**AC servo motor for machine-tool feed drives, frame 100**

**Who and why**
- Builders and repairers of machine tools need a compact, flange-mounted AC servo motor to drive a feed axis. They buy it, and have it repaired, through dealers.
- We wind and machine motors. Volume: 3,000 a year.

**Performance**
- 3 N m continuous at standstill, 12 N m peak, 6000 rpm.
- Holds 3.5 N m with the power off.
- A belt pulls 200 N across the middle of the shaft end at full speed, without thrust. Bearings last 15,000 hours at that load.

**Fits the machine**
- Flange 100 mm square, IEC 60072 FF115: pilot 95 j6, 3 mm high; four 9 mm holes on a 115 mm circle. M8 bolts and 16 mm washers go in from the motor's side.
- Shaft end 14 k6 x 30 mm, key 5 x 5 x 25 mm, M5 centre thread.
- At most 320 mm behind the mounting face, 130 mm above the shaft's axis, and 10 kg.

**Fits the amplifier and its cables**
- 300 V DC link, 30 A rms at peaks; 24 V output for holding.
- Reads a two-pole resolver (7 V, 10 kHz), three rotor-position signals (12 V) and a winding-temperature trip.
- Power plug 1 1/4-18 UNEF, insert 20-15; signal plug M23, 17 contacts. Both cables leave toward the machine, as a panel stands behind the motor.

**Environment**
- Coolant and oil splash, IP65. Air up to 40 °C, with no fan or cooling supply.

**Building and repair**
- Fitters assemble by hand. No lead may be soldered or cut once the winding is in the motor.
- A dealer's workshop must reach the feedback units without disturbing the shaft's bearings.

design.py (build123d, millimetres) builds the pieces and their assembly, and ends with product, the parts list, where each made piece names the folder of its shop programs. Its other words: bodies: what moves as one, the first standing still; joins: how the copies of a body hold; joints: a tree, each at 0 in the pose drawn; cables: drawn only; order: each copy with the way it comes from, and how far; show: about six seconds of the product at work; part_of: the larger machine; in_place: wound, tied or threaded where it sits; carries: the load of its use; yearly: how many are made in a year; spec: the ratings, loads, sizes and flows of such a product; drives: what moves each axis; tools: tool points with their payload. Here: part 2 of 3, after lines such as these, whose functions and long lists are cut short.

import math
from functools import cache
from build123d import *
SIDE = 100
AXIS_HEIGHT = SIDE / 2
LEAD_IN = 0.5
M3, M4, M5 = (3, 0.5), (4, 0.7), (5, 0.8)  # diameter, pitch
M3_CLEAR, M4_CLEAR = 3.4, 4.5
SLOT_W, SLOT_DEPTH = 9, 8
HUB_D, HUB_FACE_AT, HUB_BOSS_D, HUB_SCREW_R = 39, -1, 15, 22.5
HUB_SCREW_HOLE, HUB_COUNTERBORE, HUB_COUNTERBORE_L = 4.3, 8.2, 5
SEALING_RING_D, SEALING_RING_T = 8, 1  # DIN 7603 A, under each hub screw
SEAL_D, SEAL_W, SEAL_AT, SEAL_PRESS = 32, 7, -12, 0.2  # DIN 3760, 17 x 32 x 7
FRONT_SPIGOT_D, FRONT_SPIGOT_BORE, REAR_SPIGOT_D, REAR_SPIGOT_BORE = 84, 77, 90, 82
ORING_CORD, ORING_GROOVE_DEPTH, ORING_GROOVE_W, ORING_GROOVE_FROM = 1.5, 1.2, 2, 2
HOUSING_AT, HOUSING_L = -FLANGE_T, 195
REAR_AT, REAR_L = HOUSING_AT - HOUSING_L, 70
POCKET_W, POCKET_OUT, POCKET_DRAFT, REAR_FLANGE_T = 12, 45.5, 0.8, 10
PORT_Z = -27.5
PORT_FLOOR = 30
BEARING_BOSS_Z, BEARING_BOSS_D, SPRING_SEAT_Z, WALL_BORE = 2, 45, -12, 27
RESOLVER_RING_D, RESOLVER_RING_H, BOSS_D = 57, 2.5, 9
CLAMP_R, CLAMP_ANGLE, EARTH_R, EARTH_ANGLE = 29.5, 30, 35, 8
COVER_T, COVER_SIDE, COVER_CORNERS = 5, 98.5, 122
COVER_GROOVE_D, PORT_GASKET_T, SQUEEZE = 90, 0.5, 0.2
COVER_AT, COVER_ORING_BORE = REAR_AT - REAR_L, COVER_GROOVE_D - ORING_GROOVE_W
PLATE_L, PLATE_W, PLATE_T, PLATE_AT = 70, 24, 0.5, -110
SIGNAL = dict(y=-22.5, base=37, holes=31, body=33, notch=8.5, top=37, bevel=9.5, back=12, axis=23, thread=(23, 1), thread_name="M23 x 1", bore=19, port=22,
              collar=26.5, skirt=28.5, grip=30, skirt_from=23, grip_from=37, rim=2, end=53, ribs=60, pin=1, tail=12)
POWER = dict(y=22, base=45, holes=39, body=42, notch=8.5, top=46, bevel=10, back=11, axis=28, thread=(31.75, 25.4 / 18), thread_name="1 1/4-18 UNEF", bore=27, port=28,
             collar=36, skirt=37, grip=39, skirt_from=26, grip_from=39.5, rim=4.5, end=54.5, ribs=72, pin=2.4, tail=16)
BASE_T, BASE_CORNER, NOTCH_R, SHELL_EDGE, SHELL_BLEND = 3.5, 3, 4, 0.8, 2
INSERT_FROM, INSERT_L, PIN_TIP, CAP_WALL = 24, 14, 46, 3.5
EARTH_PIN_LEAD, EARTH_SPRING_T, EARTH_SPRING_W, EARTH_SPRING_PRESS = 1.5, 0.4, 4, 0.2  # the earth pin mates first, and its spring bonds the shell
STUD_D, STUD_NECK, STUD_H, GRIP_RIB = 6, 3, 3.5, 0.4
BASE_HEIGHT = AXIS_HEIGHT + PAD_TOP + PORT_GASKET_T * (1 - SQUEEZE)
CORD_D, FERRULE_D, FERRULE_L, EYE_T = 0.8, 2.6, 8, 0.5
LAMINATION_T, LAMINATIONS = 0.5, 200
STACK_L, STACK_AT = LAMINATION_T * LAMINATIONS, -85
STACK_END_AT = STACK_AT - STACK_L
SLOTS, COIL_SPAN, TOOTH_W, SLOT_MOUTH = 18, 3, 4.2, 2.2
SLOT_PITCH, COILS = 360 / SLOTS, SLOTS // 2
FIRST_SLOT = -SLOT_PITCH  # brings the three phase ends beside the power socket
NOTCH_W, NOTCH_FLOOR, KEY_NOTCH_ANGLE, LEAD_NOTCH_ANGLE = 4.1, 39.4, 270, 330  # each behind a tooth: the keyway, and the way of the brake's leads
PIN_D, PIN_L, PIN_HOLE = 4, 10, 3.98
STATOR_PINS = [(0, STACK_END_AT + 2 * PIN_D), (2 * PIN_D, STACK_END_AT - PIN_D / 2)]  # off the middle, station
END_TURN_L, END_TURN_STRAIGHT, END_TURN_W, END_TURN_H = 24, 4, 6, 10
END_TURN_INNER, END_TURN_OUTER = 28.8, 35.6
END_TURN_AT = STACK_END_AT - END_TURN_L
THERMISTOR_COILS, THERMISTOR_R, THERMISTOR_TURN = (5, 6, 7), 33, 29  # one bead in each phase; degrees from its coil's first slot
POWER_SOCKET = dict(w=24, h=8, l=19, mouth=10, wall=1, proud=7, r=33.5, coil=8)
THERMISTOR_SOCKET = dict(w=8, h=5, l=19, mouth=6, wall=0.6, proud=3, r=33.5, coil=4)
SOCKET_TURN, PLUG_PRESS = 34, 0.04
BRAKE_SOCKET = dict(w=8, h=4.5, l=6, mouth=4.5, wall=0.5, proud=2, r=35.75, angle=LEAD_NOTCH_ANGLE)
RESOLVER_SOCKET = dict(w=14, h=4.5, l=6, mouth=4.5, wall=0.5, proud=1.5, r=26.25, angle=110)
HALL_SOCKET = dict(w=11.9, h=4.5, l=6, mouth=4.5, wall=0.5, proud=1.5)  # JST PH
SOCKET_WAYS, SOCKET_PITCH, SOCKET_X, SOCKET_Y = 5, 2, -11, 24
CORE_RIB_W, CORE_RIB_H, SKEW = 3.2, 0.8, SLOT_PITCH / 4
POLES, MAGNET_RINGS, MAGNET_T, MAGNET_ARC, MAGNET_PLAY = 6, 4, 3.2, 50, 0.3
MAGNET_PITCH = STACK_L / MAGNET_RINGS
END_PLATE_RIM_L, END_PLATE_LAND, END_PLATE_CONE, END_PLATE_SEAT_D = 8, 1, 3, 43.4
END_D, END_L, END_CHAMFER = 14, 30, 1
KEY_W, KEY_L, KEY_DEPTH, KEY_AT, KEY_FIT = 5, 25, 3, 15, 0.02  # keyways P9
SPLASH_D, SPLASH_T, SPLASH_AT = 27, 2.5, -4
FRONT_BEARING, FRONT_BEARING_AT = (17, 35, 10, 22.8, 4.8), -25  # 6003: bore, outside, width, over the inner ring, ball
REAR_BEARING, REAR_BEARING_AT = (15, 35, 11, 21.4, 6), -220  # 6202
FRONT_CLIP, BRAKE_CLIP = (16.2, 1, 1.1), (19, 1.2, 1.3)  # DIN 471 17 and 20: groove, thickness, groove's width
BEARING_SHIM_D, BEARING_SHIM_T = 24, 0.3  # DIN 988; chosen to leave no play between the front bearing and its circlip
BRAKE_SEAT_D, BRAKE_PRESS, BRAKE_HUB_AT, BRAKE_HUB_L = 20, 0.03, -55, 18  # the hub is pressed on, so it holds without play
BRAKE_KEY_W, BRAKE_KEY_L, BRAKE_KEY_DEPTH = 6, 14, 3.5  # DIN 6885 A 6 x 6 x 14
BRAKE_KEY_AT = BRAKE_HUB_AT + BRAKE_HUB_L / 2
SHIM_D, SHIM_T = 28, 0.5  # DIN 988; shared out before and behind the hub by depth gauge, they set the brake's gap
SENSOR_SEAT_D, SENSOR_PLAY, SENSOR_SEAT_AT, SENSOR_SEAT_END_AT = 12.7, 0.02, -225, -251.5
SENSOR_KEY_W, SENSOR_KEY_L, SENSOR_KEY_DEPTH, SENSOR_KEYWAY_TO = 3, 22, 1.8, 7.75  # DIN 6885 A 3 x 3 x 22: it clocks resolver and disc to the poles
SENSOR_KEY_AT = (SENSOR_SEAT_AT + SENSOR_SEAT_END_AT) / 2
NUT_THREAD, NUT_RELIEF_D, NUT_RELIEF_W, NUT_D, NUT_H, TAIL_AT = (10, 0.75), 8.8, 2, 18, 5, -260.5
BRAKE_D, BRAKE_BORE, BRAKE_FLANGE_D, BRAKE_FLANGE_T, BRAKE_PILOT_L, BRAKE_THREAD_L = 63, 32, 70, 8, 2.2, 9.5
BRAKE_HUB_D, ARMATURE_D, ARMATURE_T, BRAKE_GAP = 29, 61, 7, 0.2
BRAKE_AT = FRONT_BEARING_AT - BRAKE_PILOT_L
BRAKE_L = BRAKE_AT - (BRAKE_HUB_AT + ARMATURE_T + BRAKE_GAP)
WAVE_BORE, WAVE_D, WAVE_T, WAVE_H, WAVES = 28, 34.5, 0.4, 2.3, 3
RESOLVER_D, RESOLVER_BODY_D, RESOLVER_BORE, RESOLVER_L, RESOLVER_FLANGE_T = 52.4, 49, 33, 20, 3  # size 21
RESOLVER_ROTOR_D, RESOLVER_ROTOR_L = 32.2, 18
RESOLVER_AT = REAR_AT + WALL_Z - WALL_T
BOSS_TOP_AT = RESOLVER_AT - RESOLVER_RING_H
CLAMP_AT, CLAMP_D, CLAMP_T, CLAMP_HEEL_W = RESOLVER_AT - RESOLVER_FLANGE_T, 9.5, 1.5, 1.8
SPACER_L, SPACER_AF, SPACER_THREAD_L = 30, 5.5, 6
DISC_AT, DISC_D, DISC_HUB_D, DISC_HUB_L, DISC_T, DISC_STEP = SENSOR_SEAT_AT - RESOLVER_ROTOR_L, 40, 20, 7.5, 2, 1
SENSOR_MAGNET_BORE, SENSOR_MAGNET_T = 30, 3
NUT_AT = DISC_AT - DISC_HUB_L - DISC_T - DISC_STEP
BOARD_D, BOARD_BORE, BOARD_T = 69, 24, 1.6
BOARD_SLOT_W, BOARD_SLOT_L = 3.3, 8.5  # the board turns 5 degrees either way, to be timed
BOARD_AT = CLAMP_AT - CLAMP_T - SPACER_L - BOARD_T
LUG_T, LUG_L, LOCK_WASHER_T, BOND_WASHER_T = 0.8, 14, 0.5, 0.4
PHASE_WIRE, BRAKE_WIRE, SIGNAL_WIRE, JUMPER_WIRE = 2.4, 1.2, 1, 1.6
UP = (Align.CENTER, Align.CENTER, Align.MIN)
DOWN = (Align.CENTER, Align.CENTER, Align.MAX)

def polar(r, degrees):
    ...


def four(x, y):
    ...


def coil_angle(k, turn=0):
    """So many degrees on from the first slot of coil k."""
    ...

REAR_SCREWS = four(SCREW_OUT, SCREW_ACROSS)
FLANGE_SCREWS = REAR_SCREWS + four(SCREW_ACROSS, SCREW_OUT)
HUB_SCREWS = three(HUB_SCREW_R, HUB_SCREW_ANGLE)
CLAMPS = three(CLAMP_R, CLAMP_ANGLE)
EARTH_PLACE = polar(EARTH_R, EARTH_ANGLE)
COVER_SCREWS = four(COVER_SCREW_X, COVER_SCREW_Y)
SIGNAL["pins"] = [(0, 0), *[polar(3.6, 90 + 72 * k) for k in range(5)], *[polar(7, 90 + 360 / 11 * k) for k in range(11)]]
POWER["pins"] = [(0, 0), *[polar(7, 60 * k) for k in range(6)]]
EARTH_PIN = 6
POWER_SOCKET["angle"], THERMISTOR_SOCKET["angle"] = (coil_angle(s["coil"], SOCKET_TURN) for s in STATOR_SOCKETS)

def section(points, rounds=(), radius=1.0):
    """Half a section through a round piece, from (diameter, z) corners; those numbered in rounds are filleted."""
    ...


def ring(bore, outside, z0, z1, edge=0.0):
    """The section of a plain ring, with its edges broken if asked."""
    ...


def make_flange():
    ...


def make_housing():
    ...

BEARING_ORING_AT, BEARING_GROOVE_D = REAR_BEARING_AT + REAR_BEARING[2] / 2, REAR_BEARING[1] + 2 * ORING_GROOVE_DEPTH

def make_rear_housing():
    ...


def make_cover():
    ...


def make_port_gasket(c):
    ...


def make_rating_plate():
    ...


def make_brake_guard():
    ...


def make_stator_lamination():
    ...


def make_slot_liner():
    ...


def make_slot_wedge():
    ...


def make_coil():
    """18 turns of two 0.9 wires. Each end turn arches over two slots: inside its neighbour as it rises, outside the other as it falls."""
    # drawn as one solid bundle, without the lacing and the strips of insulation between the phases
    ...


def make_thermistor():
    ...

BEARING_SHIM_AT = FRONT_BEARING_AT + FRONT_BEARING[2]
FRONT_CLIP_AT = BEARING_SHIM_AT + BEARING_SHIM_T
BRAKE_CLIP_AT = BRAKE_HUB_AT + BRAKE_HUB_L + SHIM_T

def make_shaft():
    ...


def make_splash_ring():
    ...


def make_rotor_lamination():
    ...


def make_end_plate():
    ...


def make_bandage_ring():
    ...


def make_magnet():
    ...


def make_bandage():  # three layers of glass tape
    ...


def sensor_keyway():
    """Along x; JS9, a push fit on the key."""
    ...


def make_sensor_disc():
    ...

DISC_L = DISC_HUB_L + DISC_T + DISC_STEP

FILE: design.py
DISC_OUTSIDE = [(DISC_HUB_D, 0), (DISC_HUB_D, DISC_HUB_L), (DISC_D, DISC_HUB_L), (DISC_D, DISC_HUB_L + DISC_T), (SENSOR_MAGNET_BORE - 0.1, DISC_HUB_L + DISC_T),
                (SENSOR_MAGNET_BORE - 0.1, DISC_L - 0.3), (SENSOR_MAGNET_BORE - 0.7, DISC_L)]
DISC_INSIDE = [(SENSOR_SEAT_D + 0.6, DISC_L), (SENSOR_SEAT_D, DISC_L - 0.3), (SENSOR_SEAT_D, 0.3), (SENSOR_SEAT_D + 0.6, 0)]


def make_hall_board():
    with BuildPart() as board:
        with BuildSketch():
            Circle(BOARD_D / 2)
            Circle(BOARD_BORE / 2, mode=Mode.SUBTRACT)
            with PolarLocations(CLAMP_R, 3, CLAMP_ANGLE):
                SlotOverall(BOARD_SLOT_L, BOARD_SLOT_W, rotation=90, mode=Mode.SUBTRACT)
        extrude(amount=BOARD_T)
    return board.part


# ---------------------------------------------------------------- connectors

def barrel_plane(c, x):
    return Plane((x, 0, c["axis"]), x_dir=(0, 1, 0), z_dir=(1, 0, 0))


def make_connector(c):
    """An angled receptacle on a square base; its barrel points along x."""
    half, barrel_end = c["body"] / 2, c["end"] - CAP_WALL
    with BuildPart() as shell:
        with BuildSketch(Plane.XY.offset(BASE_T)) as plan:
            Rectangle(c["body"], c["body"])
            with GridLocations(c["body"], c["body"], 2, 2):
                RectangleRounded(2 * c["notch"], 2 * c["notch"], NOTCH_R, mode=Mode.SUBTRACT)
            fillet([v for v in plan.vertices() if max(abs(v.X), abs(v.Y)) > half - 0.01], SHELL_EDGE)
        extrude(amount=c["top"] - BASE_T)
        # a blended bevel along both sides of the top, and a round across its back
        with BuildSketch(Plane.YZ) as front:
            Rectangle(c["body"], c["top"], align=(Align.CENTER, Align.MIN))
            chamfer(front.vertices().group_by(Axis.Y)[-1], c["bevel"])
            fillet([v for v in front.vertices() if v.Y > BASE_T], SHELL_BLEND)
        extrude(amount=c["body"], both=True, mode=Mode.INTERSECT)
        with BuildSketch(Plane.XZ) as side:
            Rectangle(c["body"], c["top"], align=(Align.CENTER, Align.MIN))
            fillet(side.vertices().group_by(Axis.Y)[-1].sort_by(Axis.X)[0], c["back"])
        extrude(amount=c["body"], both=True, mode=Mode.INTERSECT)
        with BuildSketch():
            RectangleRounded(c["base"], c["base"], BASE_CORNER)
            with GridLocations(c["holes"], c["holes"], 2, 2):
                Circle(M3_CLEAR / 2, mode=Mode.SUBTRACT)
        extrude(amount=BASE_T)
        # barrel: neck, collar and coupling thread
        for d, start, end in ((c["thread"][0], 0, barrel_end), (c["collar"], half + 1, c["skirt_from"] - 1)):
            with BuildSketch(barrel_plane(c, start)):
                Circle(d / 2)
            extrude(amount=end - start)
        # wire way and seat of the insert
        Cylinder(c["bore"] / 2, c["axis"], align=UP, mode=Mode.SUBTRACT)
        with Locations((0, 0, c["axis"])):
            Sphere(c["bore"] / 2 + 0.5, rotation=(0, 0, 180), mode=Mode.SUBTRACT)
        for d, start in ((c["bore"] - 2, 0), (c["bore"], INSERT_FROM)):
            with BuildSketch(barrel_plane(c, start)):
                Circle(d / 2)
            extrude(amount=barrel_end - start, mode=Mode.SUBTRACT)
        # the key that clocks the plug
        with BuildSketch(barrel_plane(c, INSERT_FROM)):
            with Locations((0, c["bore"] / 2)):
                Rectangle(2, 2)
        extrude(amount=barrel_end - INSERT_FROM)
    return shell.part


def make_insert(c):
    with BuildPart() as insert:
        with BuildSketch():
            Circle(c["bore"] / 2)
            with Locations((0, c["bore"] / 2)):
                Rectangle(2, 2, mode=Mode.SUBTRACT)
            with Locations(*c["pins"]):
                Circle(c["pin"] / 2 + 0.4, mode=Mode.SUBTRACT)
        extrude(amount=INSERT_L)
    return insert.part


def make_contact(c, lead=0.0):  # crimp barrel and pin
    barrel, pin, face, tip = c["pin"] + 0.8, c["pin"], INSERT_FROM + INSERT_L - c["tail"], PIN_TIP + lead - c["tail"]
    with BuildPart() as contact:
        revolve(section([(0, 0), (barrel, 0), (barrel, face), (pin, face), (pin, tip - pin / 2), (pin / 2, tip), (0, tip)]), Axis.Z)
    return contact.part


def make_earth_spring():
    """An eye on the earth contact, behind the insert; its leaf runs out along x and trails back against the shell's bore."""
    barrel, t = POWER["pin"] + 0.8, EARTH_SPRING_T
    knee, tip = barrel / 2 + 1.4, POWER["bore"] / 2 - 1 - math.hypot(*POWER["pins"][EARTH_PIN]) + EARTH_SPRING_PRESS
    with BuildPart() as spring:
        with BuildSketch(Plane.XZ):
            Polygon((0, 0), (knee + t / 2, 0), (tip, -EARTH_SPRING_W), (tip - t, -EARTH_SPRING_W - t / 2), (knee, -t), (0, -t), align=None)
        extrude(amount=EARTH_SPRING_W / 2, both=True)
        Cylinder(knee - t, t, align=DOWN)
        Hole(barrel / 2)
    return spring.part


def make_cap(c):
    """A screw cap with a ribbed grip and a stud for its cord; z = 0 is its mouth."""
    grip, end, d = c["grip_from"] - c["skirt_from"], c["end"] - c["skirt_from"], c["thread"][0]
    neck = end + STUD_H / 2
    with BuildPart() as cap:
        revolve(section([(d + 1, 0), (c["skirt"], 0), (c["skirt"], grip), (c["grip"], grip), (c["grip"], end), (STUD_NECK, end), (STUD_NECK, neck),
                         (STUD_D, neck), (STUD_D, end + STUD_H), (0, end + STUD_H), (0, end - CAP_WALL), (d, end - CAP_WALL), (d, 0.5)], [4, 8], 1.2), Axis.Z)
        with BuildSketch(Plane.XY.offset(grip)):
            with PolarLocations(c["grip"] / 2, c["ribs"]):
                RegularPolygon(GRIP_RIB, 4)
        extrude(amount=end - grip - c["rim"], mode=Mode.SUBTRACT)
    return cap.part


def make_ferrule():
    with BuildPart() as ferrule:
        revolve(ring(CORD_D + 0.2, FERRULE_D, 0, FERRULE_L), Axis.Z)
    return ferrule.part


def make_ring_lug(screw, eye, thickness, length, barrel):
    """A crimp lug: its eye lies on z = 0, its barrel points along y."""
    with BuildPart() as lug:
        with BuildSketch():
            Circle(eye / 2)
            Rectangle(barrel * 0.8, length - 1, align=(Align.CENTER, Align.MIN))
            Circle(screw / 2 + 0.15, mode=Mode.SUBTRACT)
        extrude(amount=thickness)
        with BuildSketch(Plane.XZ.offset(-length)):
            with Locations((0, barrel / 2 + 0.1)):
                Circle(barrel / 2)
        extrude(amount=length - eye / 2 - 1)
    return lug.part



def socket_flat(s, z, length):
    """The flat on a round body on which socket s lies."""
    with BuildPart(mode=Mode.PRIVATE) as flat:
        with Locations(Location((*polar(s["r"] - s["h"] / 2, s["angle"]), z), (0, 0, s["angle"]))):
            Box(s["h"], 3 * s["w"], length, align=(Align.MIN, Align.CENTER, Align.MAX))
    return flat.part


def make_brake_magnet():
    """Its pilot stands in the front bearing's seat, and the hub screws draw it against the outer ring."""
    pilot = FRONT_BEARING[1] - 0.03
    with BuildPart() as body:
        revolve(section([(BRAKE_BORE, BRAKE_PILOT_L), (pilot - 0.6, BRAKE_PILOT_L), (pilot, BRAKE_PILOT_L - 0.3), (pilot, 0), (BRAKE_FLANGE_D, 0), (BRAKE_FLANGE_D, -BRAKE_FLANGE_T),
                         (BRAKE_D, -BRAKE_FLANGE_T), (BRAKE_D, -BRAKE_L), (BRAKE_BORE, -BRAKE_L)]), Axis.Z)
        # the potted coil lies sunk between the inner and the outer pole
        revolve(ring(BRAKE_BORE + 10, BRAKE_D - 8, -BRAKE_L, 1.5 - BRAKE_L), Axis.Z, mode=Mode.SUBTRACT)
        add(socket_flat(BRAKE_SOCKET, 0, BRAKE_FLANGE_T), mode=Mode.SUBTRACT)
        with Locations(*HUB_SCREWS):
            Cylinder(M4[0] / 2, BRAKE_THREAD_L, align=DOWN, mode=Mode.SUBTRACT)
    return body.part


def make_brake_armature():
    """Hub, diaphragm spring and armature disc; its maker balances it."""
    with BuildPart() as armature:
        revolve(section([(BRAKE_SEAT_D, LEAD_IN), (BRAKE_SEAT_D + 2 * LEAD_IN, 0), (ARMATURE_D - 6, 0), (ARMATURE_D - 6, 3), (ARMATURE_D, 3), (ARMATURE_D, ARMATURE_T),
                         (BRAKE_HUB_D, ARMATURE_T), (BRAKE_HUB_D, BRAKE_HUB_L), (BRAKE_SEAT_D, BRAKE_HUB_L)]), Axis.Z)
        with BuildSketch():  # keyway DIN 6885, JS9
            Rectangle(BRAKE_KEY_W, BRAKE_SEAT_D / 2 + 2.8, align=(Align.CENTER, Align.MIN))
        extrude(amount=BRAKE_HUB_L, mode=Mode.SUBTRACT)
    return armature.part


def make_resolver_stator():
    with BuildPart() as stator:
        revolve(section([(RESOLVER_BORE, 0), (RESOLVER_D, 0), (RESOLVER_D, -RESOLVER_FLANGE_T), (RESOLVER_BODY_D, -RESOLVER_FLANGE_T),
                         (RESOLVER_BODY_D, -RESOLVER_L), (RESOLVER_BORE, -RESOLVER_L)]), Axis.Z)
        add(socket_flat(RESOLVER_SOCKET, -RESOLVER_FLANGE_T, RESOLVER_L), mode=Mode.SUBTRACT)
    return stator.part


def make_resolver_rotor():
    with BuildPart() as rotor:
        revolve(ring(SENSOR_SEAT_D, RESOLVER_ROTOR_D, 0, RESOLVER_ROTOR_L), Axis.Z)
        extrude(sensor_keyway(), amount=RESOLVER_ROTOR_L, mode=Mode.SUBTRACT)
    return rotor.part


def make_resolver_clamp():
    """It bridges from its heel, on the boss, to the resolver's flange."""
    with BuildPart() as clamp:
        revolve(ring(M3[0] + 0.2, CLAMP_D, 0, CLAMP_T), Axis.Z)
        with BuildSketch():
            Circle(CLAMP_D / 2)
            with Locations((-CLAMP_D / 2, 0)):
                Rectangle(2 * CLAMP_HEEL_W, CLAMP_D, mode=Mode.INTERSECT)
        extrude(amount=RESOLVER_RING_H - RESOLVER_FLANGE_T)
    return clamp.part


def make_ring(bore, outside, width, edge=0.0):
    with BuildPart() as plain:
        revolve(ring(bore, outside, 0, width, edge), Axis.Z)
    return plain.part


def ball_row(bearing, play=0.0):
    # the balls are drawn as one ring
    bore, outside, width, _, ball = bearing
    with BuildSketch() as row:
        with Locations(((bore + outside) / 4, width / 2)):
            Circle(ball / 2 + play)
    return Plane.XZ * row.sketch


def make_inner_ring(bearing):
    bore, _, width, inner, _ = bearing
    with BuildPart() as inner_ring:
        revolve(ring(bore, inner, 0, width), Axis.Z)
        revolve(ball_row(bearing, 0.1), Axis.Z, mode=Mode.SUBTRACT)
    return inner_ring.part


def make_outer_ring(bearing):
    """The outer ring with its balls, which run in the inner ring's groove, and its seals, which lie below the faces."""
    _, outside, width, inner, _ = bearing
    land = outside - (outside - inner) * 0.45
    with BuildPart() as outer:
        revolve(section([(inner + 0.2, 0.3), (land, 0.3), (land, 0), (outside, 0), (outside, width), (land, width), (land, width - 0.3), (inner + 0.2, width - 0.3)]), Axis.Z)
        revolve(ball_row(bearing), Axis.Z)
    return outer.part


def make_shaft_seal():
    """Its open side and sprung lip face the machine, whose oil they hold back; the pocket between that lip and the second is packed with grease.

    Both lips are drawn free, a little narrower than the shaft.
    """
    bore, outside = FRONT_BEARING[0], SEAL_D + SEAL_PRESS
    with BuildPart() as seal:
        revolve(section([(outside, SEAL_W), (outside, LEAD_IN), (outside - 2 * LEAD_IN, 0), (bore - 0.2, 0), (bore - 0.2, 0.4), (bore + 2.4, 1.2), (bore + 2.4, 2.5),
                         (bore - 0.4, SEAL_W - 2), (bore + 1.6, SEAL_W - 1), (bore + 4.6, SEAL_W - 1), (bore + 4.6, 2), (SEAL_D - 4, 2), (SEAL_D - 4, SEAL_W)]), Axis.Z)
    return seal.part


def make_o_ring(seat):
    with BuildPart() as o_ring:
        Torus((seat - ORING_CORD) / 2, ORING_CORD / 2)
    return o_ring.part


def make_wave_spring():
    # drawn 0.3 higher than its seat; free, it stands 2.5 higher
    steps, halves = 6 * WAVES, []
    for first in (0, steps):
        sections = []
        for k in range(first, first + steps + 1):
            angle = 180 * k / steps
            z = (WAVE_H - WAVE_T) / 2 * math.cos(math.radians(WAVES * angle))
            sections.append(Rotation(0, 0, angle) * ring(WAVE_BORE, WAVE_D, z - WAVE_T / 2, z + WAVE_T / 2))
        halves.append(sections)
    with BuildPart() as spring:
        for sections in halves:
            loft(sections, ruled=True)
    return spring.part


def make_circlip(clip):
    groove, thickness, _ = clip
    with BuildPart() as circlip:
        with BuildSketch():
            with Locations((0, 0.45)):
                Circle(groove / 2 + 1.9)
            with Locations((2.4, -groove / 2 - 1.6), (-2.4, -groove / 2 - 1.6)):
                Circle(1.9)
                Circle(0.85, mode=Mode.SUBTRACT)
            Circle(groove / 2, mode=Mode.SUBTRACT)
            Rectangle(1.4, groove, align=(Align.CENTER, Align.MAX), mode=Mode.SUBTRACT)
        extrude(amount=thickness)
    return circlip.part


def make_stator_pin():  # ISO 2338
    with BuildPart() as pin:
        Cylinder(PIN_D / 2, PIN_L, align=UP)
        chamfer(pin.edges().filter_by(GeomType.CIRCLE), PIN_D / 10)
    return pin.part


def make_key(width, length):
    with BuildPart() as key:
        with BuildSketch():
            SlotOverall(length, width)
        extrude(amount=width)
    return key.part


def make_screw(thread, length, head, socket, socket_depth):
    """head: (diameter, z) from the shank outward and up; socket: across its flats, or 0 for a cross recess."""
    d, top = thread[0], head[-1][1]
    with BuildPart() as screw:
        revolve(section([(0, -length), (d - 1.2 * thread[1], -length), (d, 0.6 * thread[1] - length), (d, head[0][1]), *[p for p in head if p[0] != d], (0, top)]), Axis.Z)
        with BuildSketch(Plane.XY.offset(top)):
            if socket:
                RegularPolygon(socket / 2, 6, major_radius=False)
            else:
                Rectangle(d, d / 4)
                Rectangle(d / 4, d)
        extrude(amount=-socket_depth, mode=Mode.SUBTRACT)
    return screw.part


def make_cap_screw(length):  # ISO 4762 M4
    return make_screw(M4, length, [(7, 0), (7, 3.6), (6.3, 4)], 3, 2.2)


def make_pan_screw(thread, length):  # ISO 7045
    head, height = {M3: (5.6, 2.4), M4: (8, 3.1)}[thread]
    return make_screw(thread, length, [(head, 0), (head, 0.45 * height), (0.85 * head, 0.78 * height), (0.6 * head, height)], 0, 0.55 * height)


def make_cover_screw():  # ISO 7380 M4
    return make_screw(M4, 12, [(7.6, 0), (7.6, 0.35), (6.2, 1.35), (3.4, 2.2)], 2.5, 1.4)


def make_nut():  # slotted like DIN 981 KM0, with a friction ring in its crown
    with BuildPart() as nut:
        revolve(section([(NUT_THREAD[0], 0), (NUT_D - 2, 0), (NUT_D, 0.6), (NUT_D, NUT_H - 1), (NUT_D - 3, NUT_H), (NUT_THREAD[0], NUT_H)]), Axis.Z)
        with PolarLocations(NUT_D / 2, 4):
            Box(4, 3, NUT_H, align=UP, mode=Mode.SUBTRACT)
    return nut.part


def make_spacer():
    with BuildPart() as spacer:
        with BuildSketch():
            RegularPolygon(SPACER_AF / 2, 6, major_radius=False)
        extrude(amount=SPACER_L)
        Cylinder(M3[0] / 2, SPACER_THREAD_L, align=DOWN)
        with Locations((0, 0, SPACER_L)):
            Cylinder(M3[0] / 2, SPACER_THREAD_L, align=DOWN, mode=Mode.SUBTRACT)
    return spacer.part


def make_socket(s):
    """Its mouth looks along z; a slot in one wall keys the plug."""
    floor, wall = s["l"] - s["mouth"], s["wall"]
    with BuildPart() as socket:
        with BuildSketch():
            RectangleRounded(s["w"], s["h"], wall)
        extrude(amount=s["l"])
        with BuildSketch(Plane.XY.offset(floor)):
            Rectangle(s["w"] - 2 * wall, s["h"] - 2 * wall)
            Rectangle(s["w"] / 2, s["h"], align=(Align.CENTER, Align.MIN))
        extrude(amount=s["mouth"], mode=Mode.SUBTRACT)
    return socket.part


def make_plug(s):
    """As it sits in its socket."""
    floor, wall = s["l"] - s["mouth"], s["wall"]
    with BuildPart() as plug:
        with BuildSketch(Plane.XY.offset(floor)):
            Rectangle(s["w"] - 2 * wall + PLUG_PRESS, s["h"] - 2 * wall + PLUG_PRESS)
            Rectangle(s["w"] / 2 - 0.2, s["h"] / 2, align=(Align.CENTER, Align.MIN))
        extrude(amount=s["mouth"])
        with BuildSketch(Plane.XY.offset(s["l"])):
            RectangleRounded(s["w"], s["h"], wall)
        extrude(amount=s["proud"])
    return plug.part


# ---------------------------------------------------------------- places

def on_axis(station, x=0.0, y=0.0, turn=0.0, back=False):
    """A piece whose z runs along the motor toward the shaft end, or back from it; x is toward the far side, y up."""
    return Location(Plane.YZ) * Location((x, AXIS_HEIGHT + y, station), (0, 0, turn)) * Rotation(0, 180 * back, 0)


def on_pad(c, x=0.0, y=0.0, z=0.0, turn=0.0):
    return Location((REAR_AT + PORT_Z + x, c["y"] + y, BASE_HEIGHT + z), (0, 0, turn))


def in_barrel(c, x, y=0.0, z=0.0):
    return on_pad(c, x, y, c["axis"] + z) * Location(Plane.YZ)


def in_keyway(station, d, depth):
    return Location((station, 0, AXIS_HEIGHT + d / 2 - depth))


def at_socket(s):
    """A socket that looks back from its station, with its y away from the axis."""
    return on_axis(s["station"], *polar(s["r"], s["angle"]), turn=s["angle"] - 90, back=True)


def magnet_angle(k):
    """The middle of magnet k; they count round each ring, from the front."""
    return 360 / POLES * (k % POLES) + (SKEW if k < POLES * MAGNET_RINGS / 2 else -SKEW)


def by_stud(c, way):
    """Where a cord's ferrule begins, beside the stud of a cap, and the way that it points."""
    y, z = polar(1, way)
    return Vector(REAR_AT + PORT_Z + c["end"] + FERRULE_D / 2 + 0.1, c["y"] + 4 * y, BASE_HEIGHT + c["axis"] + 4 * z), Vector(0, y, z)


def base_screws(c):
    return [(a, b) for a, b in four(c["holes"] / 2, c["holes"] / 2)]


STACK_MIDDLE_AT, MIDDLE = STACK_AT - STACK_L / 2, LAMINATIONS // 2
THERMISTOR_ANGLES = [coil_angle(k, THERMISTOR_TURN) for k in THERMISTOR_COILS]
POWER_SOCKET["station"] = THERMISTOR_SOCKET["station"] = END_TURN_AT
BRAKE_SOCKET["station"], RESOLVER_SOCKET["station"] = BRAKE_AT - 1, CLAMP_AT - 4
SIGNAL_FERRULE, POWER_FERRULE = by_stud(SIGNAL, 20), by_stud(POWER, 272)
SIGNAL_EYE, POWER_EYE = (SIGNAL["holes"] / 2, -SIGNAL["holes"] / 2), (POWER["holes"] / 2, POWER["holes"] / 2)
EYE_L, EYE_BARREL, LUG_BARREL = 8, 1.8, 3.6
BASE_SEATS = [on_pad(c, x, y, BASE_T + EYE_T * ((x, y) == eye)) for c, eye in ((SIGNAL, SIGNAL_EYE), (POWER, POWER_EYE)) for x, y in base_screws(c)]

if __name__ == "__main__":
    stator_lamination, rotor_lamination, magnet, coil = make_stator_lamination(), make_rotor_lamination(), make_magnet(), make_coil()
    liner, wedge, end_plate, bandage_ring = make_slot_liner(), make_slot_wedge(), make_end_plate(), make_bandage_ring()
    flange_screw, rear_screw, stator_pin, thermistor = make_cap_screw(16), make_cap_screw(20), make_stator_pin(), make_thermistor()
    hub_screw, cover_screw, connector_screw, board_screw = make_cap_screw(30), make_cover_screw(), make_pan_screw(M3, 10), make_pan_screw(M3, 6)
    signal_contact, power_contact, spacer, ferrule = make_contact(SIGNAL), make_contact(POWER), make_spacer(), make_ferrule()
    clamp, cord_eye, bond_washer = make_resolver_clamp(), make_ring_lug(M3[0], 5.6, EYE_T, EYE_L, EYE_BARREL), make_ring(M3[0] + 0.2, 6, BOND_WASHER_T)
    shim, sealing_ring = make_ring(BRAKE_SEAT_D + 0.1, SHIM_D, SHIM_T), make_ring(M4[0] + 0.2, SEALING_RING_D, SEALING_RING_T)
    assembly = Compound(children=[
        on_axis(HOUSING_AT) * make_housing(),  # Housing-1
        on_axis(0) * make_flange(),  # Flange-1
        on_axis(REAR_AT) * make_rear_housing(),  # Rear housing-1
        on_axis(COVER_AT - COVER_T) * make_cover(),  # Cover-1
        on_axis(COVER_AT + ORING_GROOVE_DEPTH / 2) * make_o_ring(COVER_ORING_BORE + 2 * ORING_CORD),  # Cover O-ring-1
        Location((PLATE_AT, SIDE / 2, AXIS_HEIGHT), (-90, 0, 0)) * make_rating_plate(),  # Rating plate-1
        on_axis(HOUSING_AT - ORING_GROOVE_FROM - ORING_GROOVE_W / 2) * make_o_ring(FRONT_SPIGOT_D),  # Front O-ring-1
        on_axis(REAR_AT + ORING_GROOVE_FROM + ORING_GROOVE_W / 2) * make_o_ring(REAR_SPIGOT_D),  # Rear O-ring-1
        *[on_axis(-SLOT_DEPTH, x, y) * flange_screw for x, y in FLANGE_SCREWS],  # Flange screw
        *[on_axis(REAR_AT - REAR_FLANGE_T, x, y, back=True) * rear_screw for x, y in REAR_SCREWS],  # Rear screw
        *[on_axis(COVER_AT - COVER_T, x, y, back=True) * cover_screw for x, y in COVER_SCREWS],  # Cover screw
        *[on_axis(HUB_FACE_AT - HUB_COUNTERBORE_L, x, y) * sealing_ring for x, y in HUB_SCREWS],  # Sealing ring
        *[on_axis(HUB_FACE_AT - HUB_COUNTERBORE_L + SEALING_RING_T, x, y) * hub_screw for x, y in HUB_SCREWS],  # Hub screw
        on_axis(SEAL_AT) * make_shaft_seal(),  # Shaft seal-1
        on_axis(FRONT_BEARING_AT) * make_outer_ring(FRONT_BEARING),  # Front bearing outer-1
        on_axis(FRONT_BEARING_AT) * make_inner_ring(FRONT_BEARING),  # Front bearing inner-1
        on_axis(REAR_BEARING_AT) * make_outer_ring(REAR_BEARING),  # Rear bearing outer-1
        on_axis(REAR_BEARING_AT) * make_inner_ring(REAR_BEARING),  # Rear bearing inner-1
        on_axis((REAR_BEARING_AT + REAR_AT + SPRING_SEAT_Z) / 2) * make_wave_spring(),  # Wave spring-1
        on_axis(BEARING_ORING_AT) * make_o_ring(REAR_BEARING[1] + 2 * ORING_CORD),  # Bearing O-ring-1
        *[on_axis(STACK_AT - LAMINATION_T * (k + 1)) * stator_lamination for k in range(LAMINATIONS)],  # Stator lamination
        *[Location((station, x, 0)) * stator_pin for x, station in STATOR_PINS],  # Stator pin
        *[on_axis(STACK_MIDDLE_AT, turn=SLOT_PITCH * k + FIRST_SLOT) * liner for k in range(SLOTS)],  # Slot liner
        *[on_axis(STACK_MIDDLE_AT, turn=SLOT_PITCH * k + FIRST_SLOT) * wedge for k in range(SLOTS)],  # Slot wedge
        *[on_axis(STACK_MIDDLE_AT, turn=coil_angle(k)) * coil for k in range(COILS)],  # Coil
        *[on_axis(END_TURN_AT, *polar(THERMISTOR_R, angle), turn=angle) * thermistor for angle in THERMISTOR_ANGLES],  # Thermistor
        at_socket(POWER_SOCKET) * make_socket(POWER_SOCKET),  # Power socket-1
        at_socket(POWER_SOCKET) * make_plug(POWER_SOCKET),  # Power plug-1
        at_socket(THERMISTOR_SOCKET) * make_socket(THERMISTOR_SOCKET),  # Thermistor socket-1
        at_socket(THERMISTOR_SOCKET) * make_plug(THERMISTOR_SOCKET),  # Thermistor plug-1
        on_axis(0) * make_shaft(),  # Shaft-1
        in_keyway(KEY_AT, END_D, KEY_DEPTH) * make_key(KEY_W, KEY_L),  # Shaft key-1
        on_axis(SPLASH_AT) * make_splash_ring(),  # Splash ring-1
        on_axis(BEARING_SHIM_AT) * make_ring(FRONT_BEARING[0] + 0.1, BEARING_SHIM_D, BEARING_SHIM_T),  # Bearing shim-1
        on_axis(FRONT_CLIP_AT) * make_circlip(FRONT_CLIP),  # Bearing circlip-1
        *[on_axis(STACK_AT - LAMINATION_T * (k + (k < MIDDLE)), back=k >= MIDDLE) * rotor_lamination for k in range(LAMINATIONS)],  # Rotor lamination
        on_axis(STACK_AT) * end_plate,  # End plate-1
        on_axis(STACK_END_AT, back=True) * end_plate,  # End plate-2
        *[on_axis(STACK_AT - MAGNET_PITCH * (k // POLES + 1) + MAGNET_PLAY / 2, turn=magnet_angle(k) - MAGNET_ARC / 2) * magnet for k in range(POLES * MAGNET_RINGS)],  # Magnet
        on_axis(STACK_MIDDLE_AT) * make_bandage(),  # Bandage-1
        on_axis(STACK_AT + END_PLATE_RIM_L) * bandage_ring,  # Bandage ring-1
        on_axis(STACK_END_AT - END_PLATE_RIM_L, back=True) * bandage_ring,  # Bandage ring-2
        in_keyway(BRAKE_KEY_AT, BRAKE_SEAT_D, BRAKE_KEY_DEPTH) * make_key(BRAKE_KEY_W, BRAKE_KEY_L),  # Brake key-1
        on_axis(BRAKE_HUB_AT) * make_brake_armature(),  # Brake armature-1
        *[on_axis(station) * shim for station in (BRAKE_HUB_AT - SHIM_T, BRAKE_CLIP_AT - SHIM_T)],  # Brake shim
        on_axis(BRAKE_AT) * make_brake_magnet(),  # Brake magnet-1
        on_axis(BRAKE_CLIP_AT) * make_circlip(BRAKE_CLIP),  # Brake circlip-1
        on_axis(BRAKE_AT - BRAKE_FLANGE_T, back=True) * make_brake_guard(),  # Brake guard-1
        at_socket(BRAKE_SOCKET) * make_socket(BRAKE_SOCKET),  # Brake socket-1
        at_socket(BRAKE_SOCKET) * make_plug(BRAKE_SOCKET),  # Brake plug-1
        in_keyway(SENSOR_KEY_AT, SENSOR_SEAT_D, SENSOR_KEY_DEPTH) * make_key(SENSOR_KEY_W, SENSOR_KEY_L),  # Sensor key-1
        on_axis(RESOLVER_AT) * make_resolver_stator(),  # Resolver stator-1
        on_axis(DISC_AT, turn=90) * make_resolver_rotor(),  # Resolver rotor-1
        at_socket(RESOLVER_SOCKET) * make_socket(RESOLVER_SOCKET),  # Resolver socket-1
        at_socket(RESOLVER_SOCKET) * make_plug(RESOLVER_SOCKET),  # Resolver plug-1
        *[on_axis(CLAMP_AT, x, y, CLAMP_ANGLE + 120 * k, back=True) * clamp for k, (x, y) in enumerate(CLAMPS)],  # Resolver clamp
        *[on_axis(CLAMP_AT - CLAMP_T, x, y, back=True) * spacer for x, y in CLAMPS],  # Spacer
        on_axis(DISC_AT, turn=-90, back=True) * make_sensor_disc(),  # Sensor disc-1
        on_axis(DISC_AT - DISC_HUB_L - DISC_T, back=True) * make_ring(SENSOR_MAGNET_BORE, DISC_D, SENSOR_MAGNET_T),  # Sensor magnet-1
        on_axis(NUT_AT, back=True) * make_nut(),  # Shaft nut-1
        on_axis(BOARD_AT) * make_hall_board(),  # Hall board-1
        *[on_axis(BOARD_AT, x, y, back=True) * board_screw for x, y in CLAMPS],  # Board screw
        on_axis(BOARD_AT, SOCKET_X, SOCKET_Y, back=True) * make_socket(HALL_SOCKET),  # Hall socket-1
        on_axis(BOARD_AT, SOCKET_X, SOCKET_Y, back=True) * make_plug(HALL_SOCKET),  # Hall plug-1

        on_axis(BOSS_TOP_AT, *EARTH_PLACE, EARTH_ANGLE, back=True) * make_ring_lug(M4[0], 8, LUG_T, LUG_L, LUG_BARREL),  # Earth lug-1
        on_axis(BOSS_TOP_AT - LUG_T, *EARTH_PLACE, back=True) * make_ring(M4[0] + 0.3, 8, LOCK_WASHER_T),  # Earth washer-1
        on_axis(BOSS_TOP_AT - LUG_T - LOCK_WASHER_T, *EARTH_PLACE, back=True) * make_pan_screw(M4, 8),  # Earth screw-1
        on_pad(SIGNAL, z=-PORT_GASKET_T * (1 - SQUEEZE / 2)) * make_port_gasket(SIGNAL),  # Signal gasket-1
        on_pad(POWER, z=-PORT_GASKET_T * (1 - SQUEEZE / 2)) * make_port_gasket(POWER),  # Power gasket-1
        on_pad(SIGNAL) * make_connector(SIGNAL),  # Signal connector-1
        on_pad(POWER) * make_connector(POWER),  # Power connector-1
        in_barrel(SIGNAL, INSERT_FROM) * make_insert(SIGNAL),  # Signal insert-1
        in_barrel(POWER, INSERT_FROM) * make_insert(POWER),  # Power insert-1
        *[in_barrel(SIGNAL, SIGNAL["tail"], y, z) * signal_contact for y, z in SIGNAL["pins"]],  # Signal contact
        *[in_barrel(POWER, POWER["tail"], y, z) * power_contact for y, z in POWER["pins"][:EARTH_PIN]],  # Power contact
        in_barrel(POWER, POWER["tail"], *POWER["pins"][EARTH_PIN]) * make_contact(POWER, EARTH_PIN_LEAD),  # Earth contact-1
        in_barrel(POWER, INSERT_FROM, *POWER["pins"][EARTH_PIN]) * Rotation(0, 0, 60 * (EARTH_PIN - 1)) * make_earth_spring(),  # Earth spring-1
        in_barrel(SIGNAL, SIGNAL["skirt_from"]) * make_cap(SIGNAL),  # Signal cap-1
        in_barrel(POWER, POWER["skirt_from"]) * make_cap(POWER),  # Power cap-1
        *[seat * bond_washer for seat in BASE_SEATS],  # Connector washer
        *[seat * Location((0, 0, BOND_WASHER_T)) * connector_screw for seat in BASE_SEATS],  # Connector screw
        *[on_pad(c, *eye, BASE_T, turn=-90) * cord_eye for c, eye in ((SIGNAL, SIGNAL_EYE), (POWER, POWER_EYE))],  # Cord eye
        *[Location(Plane(start, z_dir=way)) * ferrule for start, way in (SIGNAL_FERRULE, POWER_FERRULE)],  # Cord ferrule
    ])



def at(station, r, angle):
    y, z = polar(r, angle)
    return Vector(station, y, AXIS_HEIGHT + z)


def cable(d, finish, points):
    """points: (place, direction)."""
    return {"d": d, "finish": finish, "through": [["frame", [round(v, 2) for v in p], [round(v, 3) for v in Vector(way).normalized()]] for p, way in points]}


def smooth(places):
    """A free run through places."""
    places = [Vector(p) for p in places]
    legs = [(b - a).normalized() for a, b in zip(places, places[1:])]
    return list(zip(places, [legs[0], *[a + b for a, b in zip(legs, legs[1:])], legs[-1]]))


def up_to_contact(c, number):
    """Through the pad and round the elbow into the crimp barrel of a contact; the bends are concentric."""
    y, z = c["pins"][number]
    x0, y0, axis = REAR_AT + PORT_Z, c["y"] + y, BASE_HEIGHT + c["axis"]
    return [(Vector(x0 - z, y0, BASE_HEIGHT - 4), (0, 0, 1)), (Vector(x0 - z, y0, axis - c["tail"]), (0, 0, 1)), (Vector(x0 + c["tail"], y0, axis + z), (1, 0, 0))]


BACK, FRONT, UPWARD, DOWNWARD = (-1, 0, 0), (1, 0, 0), (0, 0, 1), (0, 0, -1)


def along(angle, way=1):
    """Round the axis, at that angle."""
    return Vector(0, *polar(way, angle + 90))


def round_run(station, r, first, last):
    """Along a circle about the axis."""
    count = math.ceil(abs(last - first) / 30)
    return [(at(station, r, angle), along(angle, math.copysign(1, last - first))) for angle in (first + (last - first) * k / count for k in range(count + 1))]


def in_socket(s, depth, across, out=0.0):
    """A place so far back from the foot of socket s, across it toward larger angles, and outward."""
    return (at_socket(s) * Location((across, out, depth))).position


def from_plug(s, across, out=0.0):
    return in_socket(s, s["l"] + s["proud"], across, out), BACK


# Degrees from a coil's first slot at which its wires leave the rear end turn: on the inner side, or on the outer for the three phase ends
COIL_START, COIL_END, PHASE_END, LINK_R = 20, 24, 38, 26.8
LEAD_R = NOTCH_FLOOR + BRAKE_WIRE / 2 + 0.05


def link(k, n, star=False):
    """From the end of coil k to the beginning of coil n, or to its end for the star point; sleeved, laced to the end turns, each phase on its own level."""
    first, last, depth = coil_angle(k, COIL_END), coil_angle(n, COIL_END if star else COIL_START), 2 + 1.8 * (k % 3)
    rise = Vector(BACK) * depth / 3
    return cable(JUMPER_WIRE, "#d9a521 rubber", [(at(END_TURN_AT, END_TURN_INNER, first), along(first) + rise), *round_run(END_TURN_AT - depth, LINK_R, first + 18, last - 18),
                                                 (at(END_TURN_AT, END_TURN_INNER, last), along(last) - rise)])


def phase_end(k, finish, depth, out):
    """From the beginning of coil k, laced along the end turns, into the flank of the power socket."""
    s, first = POWER_SOCKET, coil_angle(k, PHASE_END)
    run = round_run(END_TURN_AT - depth, s["r"] + 1 + out, first - 22, 15) if k else []
    return cable(PHASE_WIRE, finish, [(at(END_TURN_AT, END_TURN_OUTER, first), along(first, -1) + Vector(BACK) * 0.6), *run, (in_socket(s, depth, s["w"] / 2, out), along(s["angle"] + 12, -1))])


def brake_lead(finish, side):
    """From the power socket over the end turns, laced to them, and through the stack's notch; a loop outside the guard lets it be plugged before the flange is home."""
    s, angle, r, tip = POWER_SOCKET, LEAD_NOTCH_ANGLE + 1.2 * side, BRAKE_SOCKET["r"] + 1.5 + side, STACK_AT + END_TURN_L
    return cable(BRAKE_WIRE, finish, [
        (in_socket(s, 5, side - 2.7, s["h"] / 2), at(0, 1, angle) - at(0, 0, 0) + FRONT), *[(at(station, LEAD_R, angle), FRONT) for station in (END_TURN_AT + 2, STACK_MIDDLE_AT, tip)],
        *round_run(tip + 5.5, r, angle + 9, angle + 70), (at(tip + 9.5, r, angle + 76.5), FRONT), *round_run(tip + 13.5, r, angle + 70, angle + 11),
        (from_plug(BRAKE_SOCKET, side * 1.25)[0], FRONT)])


def thermistor_loop():
    """The three beads in series, from the socket and back to it."""
    s, level, half = THERMISTOR_SOCKET, END_TURN_AT - 1, math.degrees(3 / THERMISTOR_R)
    flank = [(in_socket(s, depth, s["w"] / 2), along(s["angle"])) for depth in (1, 3.5)]
    ends = [(at(level, THERMISTOR_R, angle + side * half), along(angle)) for angle in THERMISTOR_ANGLES for side in (-1, 1)]
    last = THERMISTOR_ANGLES[-1]
    back = [ends[-1], (at(level - 2, THERMISTOR_R + 3, last + 11), at(0, 3, last + 11) - at(2, 0, 0)), *round_run(level - 4, THERMISTOR_R + 6, last + 5, s["angle"] + 35), (flank[1][0], -flank[1][1])]
    return [cable(SIGNAL_WIRE, "white rubber", points) for points in ([flank[0], ends[0]], ends[1:3], ends[3:5], back)]


def power_tail(d, finish, contact, across, out, behind, r, via):
    """From the plug round the sensor chamber, outside the board's spacer, and up through the pad."""
    s = POWER_SOCKET
    station = from_plug(s, 0)[0].X - behind
    first = s["angle"] - 360 + math.degrees((across + behind + 1.5) / r)
    return cable(d, finish, [from_plug(s, across, out), *round_run(station, r, first, CLAMP_ANGLE), (Vector(REAR_AT + via[0], via[1], AXIS_HEIGHT + PORT_FLOOR + 3), via[2]), *up_to_contact(POWER, contact)])


def thermistor_tail(side, contact):
    s = THERMISTOR_SOCKET
    start = from_plug(s, side * 1.25)
    return cable(SIGNAL_WIRE, "white rubber", [start, *round_run(start[0].X - 6 - side, 37, s["angle"] - 11, 145), *up_to_contact(SIGNAL, contact)])


def resolver_tail(k, finish, contact):
    start = from_plug(RESOLVER_SOCKET, SOCKET_PITCH * (2.5 - k))
    return cable(SIGNAL_WIRE, finish, [start, (start[0] + (-4, -2.5, 3.5), (0, -1, 1.1)), *up_to_contact(SIGNAL, contact)])


def hall_tail(k, finish, contact):
    y, z, top, plug = SOCKET_X + SOCKET_PITCH * (k - 2), AXIS_HEIGHT + SOCKET_Y, AXIS_HEIGHT + 37, BOARD_AT - HALL_SOCKET["l"] - HALL_SOCKET["proud"]
    return cable(SIGNAL_WIRE, finish, [(Vector(plug, y, z), BACK), (Vector(plug - 6.5, y, z + 6.5), UPWARD), (Vector(plug, y, top), FRONT), (Vector(BOARD_AT + 1, y, top), FRONT),
                                       (Vector(REAR_AT + PORT_Z - 11, y - 8 - 0.75 * k, top - 6), (1, -0.3, 0)), *up_to_contact(SIGNAL, contact)])


def cord(c, eye, ferrule_place, run):
    """From the eye under a screw of the base, through its ferrule, round the neck of the cap's stud and back into the ferrule."""
    start, way = ferrule_place
    anchor = on_pad(c, eye[0] + EYE_L, eye[1], BASE_T + 1).position
    free = smooth([anchor, *run, start + way * FERRULE_L])[1:-1]
    neck, r, across = on_pad(c, c["end"] + STUD_H / 4, 0, c["axis"]).position, (STUD_NECK + CORD_D) / 2, Vector(1, 0, 0).cross(way)
    loop = [(neck + across * r, -way), (neck - way * r, -across), (neck - across * r, way), (start + way, way)]
    return cable(CORD_D, "black fabric", [(anchor, (1, 0, 0)), *free, (start + way * FERRULE_L, -way), (start + way, -way), *loop])


SIGNAL_CORD = [(-208, -38.5, 121), (-203, -38.8, 132), (-200, -36, 141.5), (-199, -29, 148), (-198.5, -18, 152.5), (-197, -7, 156), (-193.5, 2, 160.5), (-191.5, 2, 165.5),
               (-188, 3, 168), (-185, 4, 166), (-182.5, 3, 163), (-179.5, -1, 157), (-178.5, -4, 149), (-181, -6, 141)]
POWER_CORD = [(-203, 44, 122), (-195, 46, 131), (-188, 47, 133), (-180.5, 48, 128.5), (-176, 48, 118.5), (-171, 47, 109), (-161, 45, 103), (-156, 43, 107), (-159.5, 41, 109.5),
              (-164.5, 39, 112), (-170.5, 35, 110), (-176, 31, 108), (-180, 28, 108.5), (-178.5, 20.5, 112.5), (-179, 17, 111.5), (-180, 15.5, 114.5), (-181, 19, 116), (-181, 22.5, 117.5)]
LUG_END = at(BOSS_TOP_AT - LUG_BARREL / 2, EARTH_R, EARTH_ANGLE) + along(EARTH_ANGLE, LUG_L)
EARTH_LEAD = cable(PHASE_WIRE, "#7cb518 rubber", [(LUG_END, along(EARTH_ANGLE)), (Vector(LUG_END.X - 1.5, 27, AXIS_HEIGHT + PORT_FLOOR - 0.5), (-0.2, -0.45, 1)), *up_to_contact(POWER, EARTH_PIN)])


# ---------------------------------------------------------------- product

def copies(name, count):
    return [f"{name}-{k + 1}" for k in range(count)]


def made(folder, material, finish, **more):
    return {"folder": folder, "material": material, "finish": finish, **more}


def bought(name, material, finish, grams, **more):
    return {"bought": name, "material": material, "finish": finish, "grams": grams, **more}


def thread(size, start, end, male=False):
    return {"male": male, "d": size[0], "pitch": size[1], "from": list(start), "to": list(end)}


def connector_pieces(kind, c, name, grams):
    barrel_end = c["end"] - CAP_WALL
    return {
        f"{kind} connector": bought(name, "aluminium A380", "black paint", grams[0], threads=[thread(c["thread"], (c["skirt_from"], 0, c["axis"]), (barrel_end, 0, c["axis"]), male=True)]),
        f"{kind} insert": bought(name, "PBT-GF30 V0", "grey plastic", grams[1]),
        f"{kind} contact": bought(name, "brass C360", "gold", grams[2]),
        f"{kind} gasket": bought(f"flat gasket {c['base']} x {c['base']} x {PORT_GASKET_T} for a square flange", "rubber NBR", "black rubber", 0.6),
        f"{kind} cap": bought(f"protective screw cap {c['thread_name']}", "aluminium 6061-T6", "#2a2a2c paint", grams[3],
                              threads=[thread(c["thread"], (0, 0, 0), (0, 0, barrel_end - c["skirt_from"]))]),
    }


def put(names, way, travel, **more):
    return {"put": [names] if isinstance(names, str) else names, "from": list(way), "travel": travel, **more}


def radial(angle):
    return (0, *[round(v, 4) for v in polar(1, angle)])


def connector_groups(kind, contacts, *more):
    """Wired on the bench: the leads are crimped to the loose contacts, follow the insert through the elbow, and then get their plugs."""
    return [{"group": f"{kind.lower()} insert", "steps": [{"put": [f"{kind} insert-1"]}, put(contacts, BACK, 35), *more]},
            {"group": f"{kind.lower()} connector", "steps": [{"put": [f"{kind} connector-1"]}, put(f"@{kind.lower()} insert", FRONT, 45)]}]


def plug_pair(name, rating, grams):
    return {f"{name} socket": bought(f"keyed socket, {rating}", "PBT-GF30 V0", "black plastic", grams),
            f"{name} plug": bought(f"keyed plug, {rating}", "PBT-GF30 V0", "white plastic", grams)}


STATOR_STACK, ROTOR_STACK = copies("Stator lamination", LAMINATIONS), copies("Rotor lamination", LAMINATIONS)
MAGNETS, LINERS, WEDGES = copies("Magnet", POLES * MAGNET_RINGS), copies("Slot liner", SLOTS), copies("Slot wedge", SLOTS)
BRAKE = "permanent-magnet holding brake 24 V 12 W 4 N m"
POWER_RECEPTACLE = "angled receptacle MIL-DTL-5015 20-15P, 6 contacts and leading earth, 500 V, 23 A, 41 A peak, IP67"
RESOLVER = "frameless resolver size 21, two poles, 7 V 10 kHz"

product = {
    "name": "Brushless AC servo motor 3 N m 6000 rpm",
    "yearly": 3000,
    "part_of": "feed drive of a machine tool",
    "pieces": {
        "Housing": made("housing", "aluminium 6063-T6", "black paint"),
        "Flange": made("flange", "aluminium A380", "aluminium"),
        "Rear housing": made("rear_housing", "aluminium A356", "black paint"),
        "Cover": made("cover", "aluminium 5052-H32", "black paint"),
        "Rating plate": made("rating_plate", "aluminium 5052-H32", "aluminium"),
        "Brake guard": made("brake_guard", "aluminium 6061-T6", "aluminium"),
        "Stator lamination": made("stator_lamination", "electrical steel M400-50A", "steel"),
        "Slot liner": made("slot_liner", "PET", "#efe6c8 plastic"),  # as the wedge: class F laminate, polyester film between two fleeces
        "Slot wedge": made("slot_wedge", "PET", "#efe6c8 plastic"),
        "Shaft": made("shaft", "steel C45", "steel"),
        "Splash ring": made("splash_ring", "stainless steel 303", "stainless steel"),
        "Rotor lamination": made("rotor_lamination", "electrical steel M400-50A", "steel"),
        "End plate": made("end_plate", "aluminium 6061-T6", "aluminium"),
        "Bandage ring": made("bandage_ring", "stainless steel 303", "stainless steel"),
        "Sensor disc": made("sensor_disc", "free-cutting steel 11SMnPb30", "blackened steel"),
        "Hall board": made("hall_board", "FR4", "green plastic"),
        "Coil": bought("enamelled copper wire 0.9, class H, 18 turns of two, wound in the slots", "copper", "copper", 65),
        "Thermistor": bought("bead of a triple PTC thermistor 130 C, DIN 44082", "silicone", "white plastic", 0.3),
        "Magnet": bought("sintered SmCo arc magnet R20 x R23.2 x 24.7, 50 degrees", "samarium cobalt", "nickel", 12.3),  # two kinds, north or south outward by turns
        "Bandage": bought("glass banding tape 0.1 with epoxy resin, three layers", "glass fibre", "#d8c98f plastic", 9),  # cured to a tough laminate, then turned to size
        "Brake magnet": bought(f"magnet body of a {BRAKE}", "steel", "zinc steel", 360, threads=[thread(M4, (x, y, 0), (x, y, -BRAKE_THREAD_L)) for x, y in HUB_SCREWS]),
        "Brake armature": bought(f"armature and hub of a {BRAKE}", "steel", "blackened steel", 160),
        "Resolver stator": bought(RESOLVER, "steel", "stainless steel", 130),
        "Resolver rotor": bought(RESOLVER, "steel", "steel", 80),
        "Resolver clamp": bought("servo mount clamp M3 with heel, 9.5 x 1.5", "stainless steel 304", "stainless steel", 0.7),
        "Spacer": bought("hexagon spacer M3 x 30, male and female", "brass C360", "nickel", 6.6,
                         threads=[thread(M3, (0, 0, 0), (0, 0, -SPACER_THREAD_L), male=True), thread(M3, (0, 0, SPACER_L), (0, 0, SPACER_L - SPACER_THREAD_L))]),
        "Sensor magnet": bought("bonded ferrite ring magnet 40 x 30 x 3, six poles", "ferrite", "dark grey plastic", 6),  # magnetised on its disc, in a jig on the keyway
        "Hall socket": bought("JST B5B-PH-K socket, 5 ways, 2 A", "PA6", "white plastic", 0.3),
        "Hall plug": bought("JST PHR-5 plug, 5 ways, 2 A", "PA6", "white plastic", 0.3),
        **plug_pair("Power", "3 ways 600 V 30 A and 2 ways 5 A, 150 C", 4),
        **plug_pair("Thermistor", "2 ways, 2 A, 150 C", 0.5),
        **plug_pair("Brake", "2 ways, 3 A, 150 C", 0.2),
        **plug_pair("Resolver", "6 ways, 2 A, 150 C", 0.3),
        "Earth lug": bought("ring terminal M4 for 1.5 mm2", "copper", "tin", 1),
        **connector_pieces("Signal", SIGNAL, "angled flange receptacle M23, 17 contacts, 60 V 3 A, IP67", (68, 5, 0.5, 25)),
        **connector_pieces("Power", POWER, POWER_RECEPTACLE, (127, 11, 1.7, 31)),
        "Earth contact": bought(POWER_RECEPTACLE, "brass C360", "gold", 1.8),
        "Earth spring": bought(POWER_RECEPTACLE, "phosphor bronze", "tin", 0.12, flexible=True),  # the shell's bore is bare under it
        "Cord eye": bought("crimp eye M3 for a cap's cord", "brass C260", "blackened steel", 0.2),
        "Cord ferrule": bought("crimp ferrule 2.6 x 8 for a cap's cord", "brass C260", "blackened steel", 0.3),  # drawn round, as before it is crimped on its cord
        "Front bearing inner": {"bought": "BEARING 6003"},
        "Front bearing outer": {"bought": "BEARING 6003"},
        "Rear bearing inner": {"bought": "BEARING 6202"},
        "Rear bearing outer": {"bought": "BEARING 6202"},
        "Wave spring": bought("bearing preload wave spring 28 x 34.5 x 0.4, 4.5 high, 90 N at 2", "spring steel", "blackened steel", 1, flexible=True),
        "Shaft seal": bought("radial shaft seal DIN 3760 AS 17 x 32 x 7, two lips, greased", "rubber FKM", "#3a2420 rubber", 6),
        "Front O-ring": {"bought": f"ORING {FRONT_SPIGOT_D - 2 * ORING_CORD:g}x{ORING_CORD}", "material": "rubber FKM"},
        "Rear O-ring": {"bought": f"ORING {REAR_SPIGOT_D - 2 * ORING_CORD:g}x{ORING_CORD}", "material": "rubber FKM"},
        "Cover O-ring": {"bought": f"ORING {COVER_ORING_BORE}x{ORING_CORD}", "material": "rubber FKM"},
        "Bearing O-ring": {"bought": f"ORING {REAR_BEARING[1]}x{ORING_CORD}", "material": "rubber FKM"},
        "Bearing shim": bought("shim ring DIN 988 17 x 24 x 0.3", "steel", "steel", 0.5),
        "Bearing circlip": bought("circlip DIN 471 17 x 1", "spring steel", "blackened steel", 0.8, flexible=True),
        "Brake circlip": bought("circlip DIN 471 20 x 1.2", "spring steel", "blackened steel", 1.3, flexible=True),
        "Brake shim": bought("shim ring DIN 988 20 x 28 x 0.5", "steel", "steel", 1.2),
        "Stator pin": {"bought": f"ISO2338 {PIN_D}x{PIN_L}"},
        "Shaft key": bought("parallel key DIN 6885 A 5 x 5 x 25", "steel C45", "steel", 4.7),
        "Brake key": bought("parallel key DIN 6885 A 6 x 6 x 14", "steel C45", "steel", 3.6),
        "Sensor key": bought("parallel key DIN 6885 A 3 x 3 x 22", "steel C45", "steel", 1.5),
        "Shaft nut": bought("self-locking shaft nut M10 x 0.75, 18 x 5, all metal", "steel", "zinc steel", 5, threads=[thread(NUT_THREAD, (0, 0, 0), (0, 0, NUT_H))]),
        # all screws but those on serrated washers have a locking patch on their threads
        "Flange screw": {"bought": "ISO4762 M4x16", "finish": "blackened steel"},
        "Rear screw": {"bought": "ISO4762 M4x20", "finish": "blackened steel"},
        "Cover screw": {"bought": "ISO7380 M4x12", "finish": "blackened steel"},
        "Hub screw": {"bought": "ISO4762 M4x30", "finish": "zinc steel"},
        "Sealing ring": bought("soft sealing ring DIN 7603 A 4 x 8 x 1", "aluminium 1050-H14", "aluminium", 0.1),
        "Board screw": {"bought": "ISO7045 M3x6"},
        "Earth washer": bought("serrated lock washer DIN 6798 A 4.3", "spring steel", "zinc steel", 0.1),  # drawn flat, without its teeth
        "Earth screw": {"bought": "ISO7045 M4x8"},
        "Connector washer": bought("serrated lock washer DIN 6798 A 3.2, captive on its screw", "spring steel", "blackened steel", 0.05),  # it cuts through the paint; drawn flat
        "Connector screw": {"bought": "ISO7045 M3x10", "finish": "blackened steel"},
    },
    "bodies": {
        "frame": ["Housing-1"],
        "rotor": ["Shaft-1", "Shaft key-1", "Splash ring-1", "Bearing shim-1", "Bearing circlip-1", "Front bearing inner-1", "Rear bearing inner-1", *ROTOR_STACK, *MAGNETS,
                  *copies("End plate", 2), "Bandage-1", *copies("Bandage ring", 2), "Brake key-1", "Brake armature-1", *copies("Brake shim", 2), "Brake circlip-1",
                  "Sensor key-1", "Resolver rotor-1", "Sensor disc-1", "Sensor magnet-1", "Shaft nut-1"],
    },
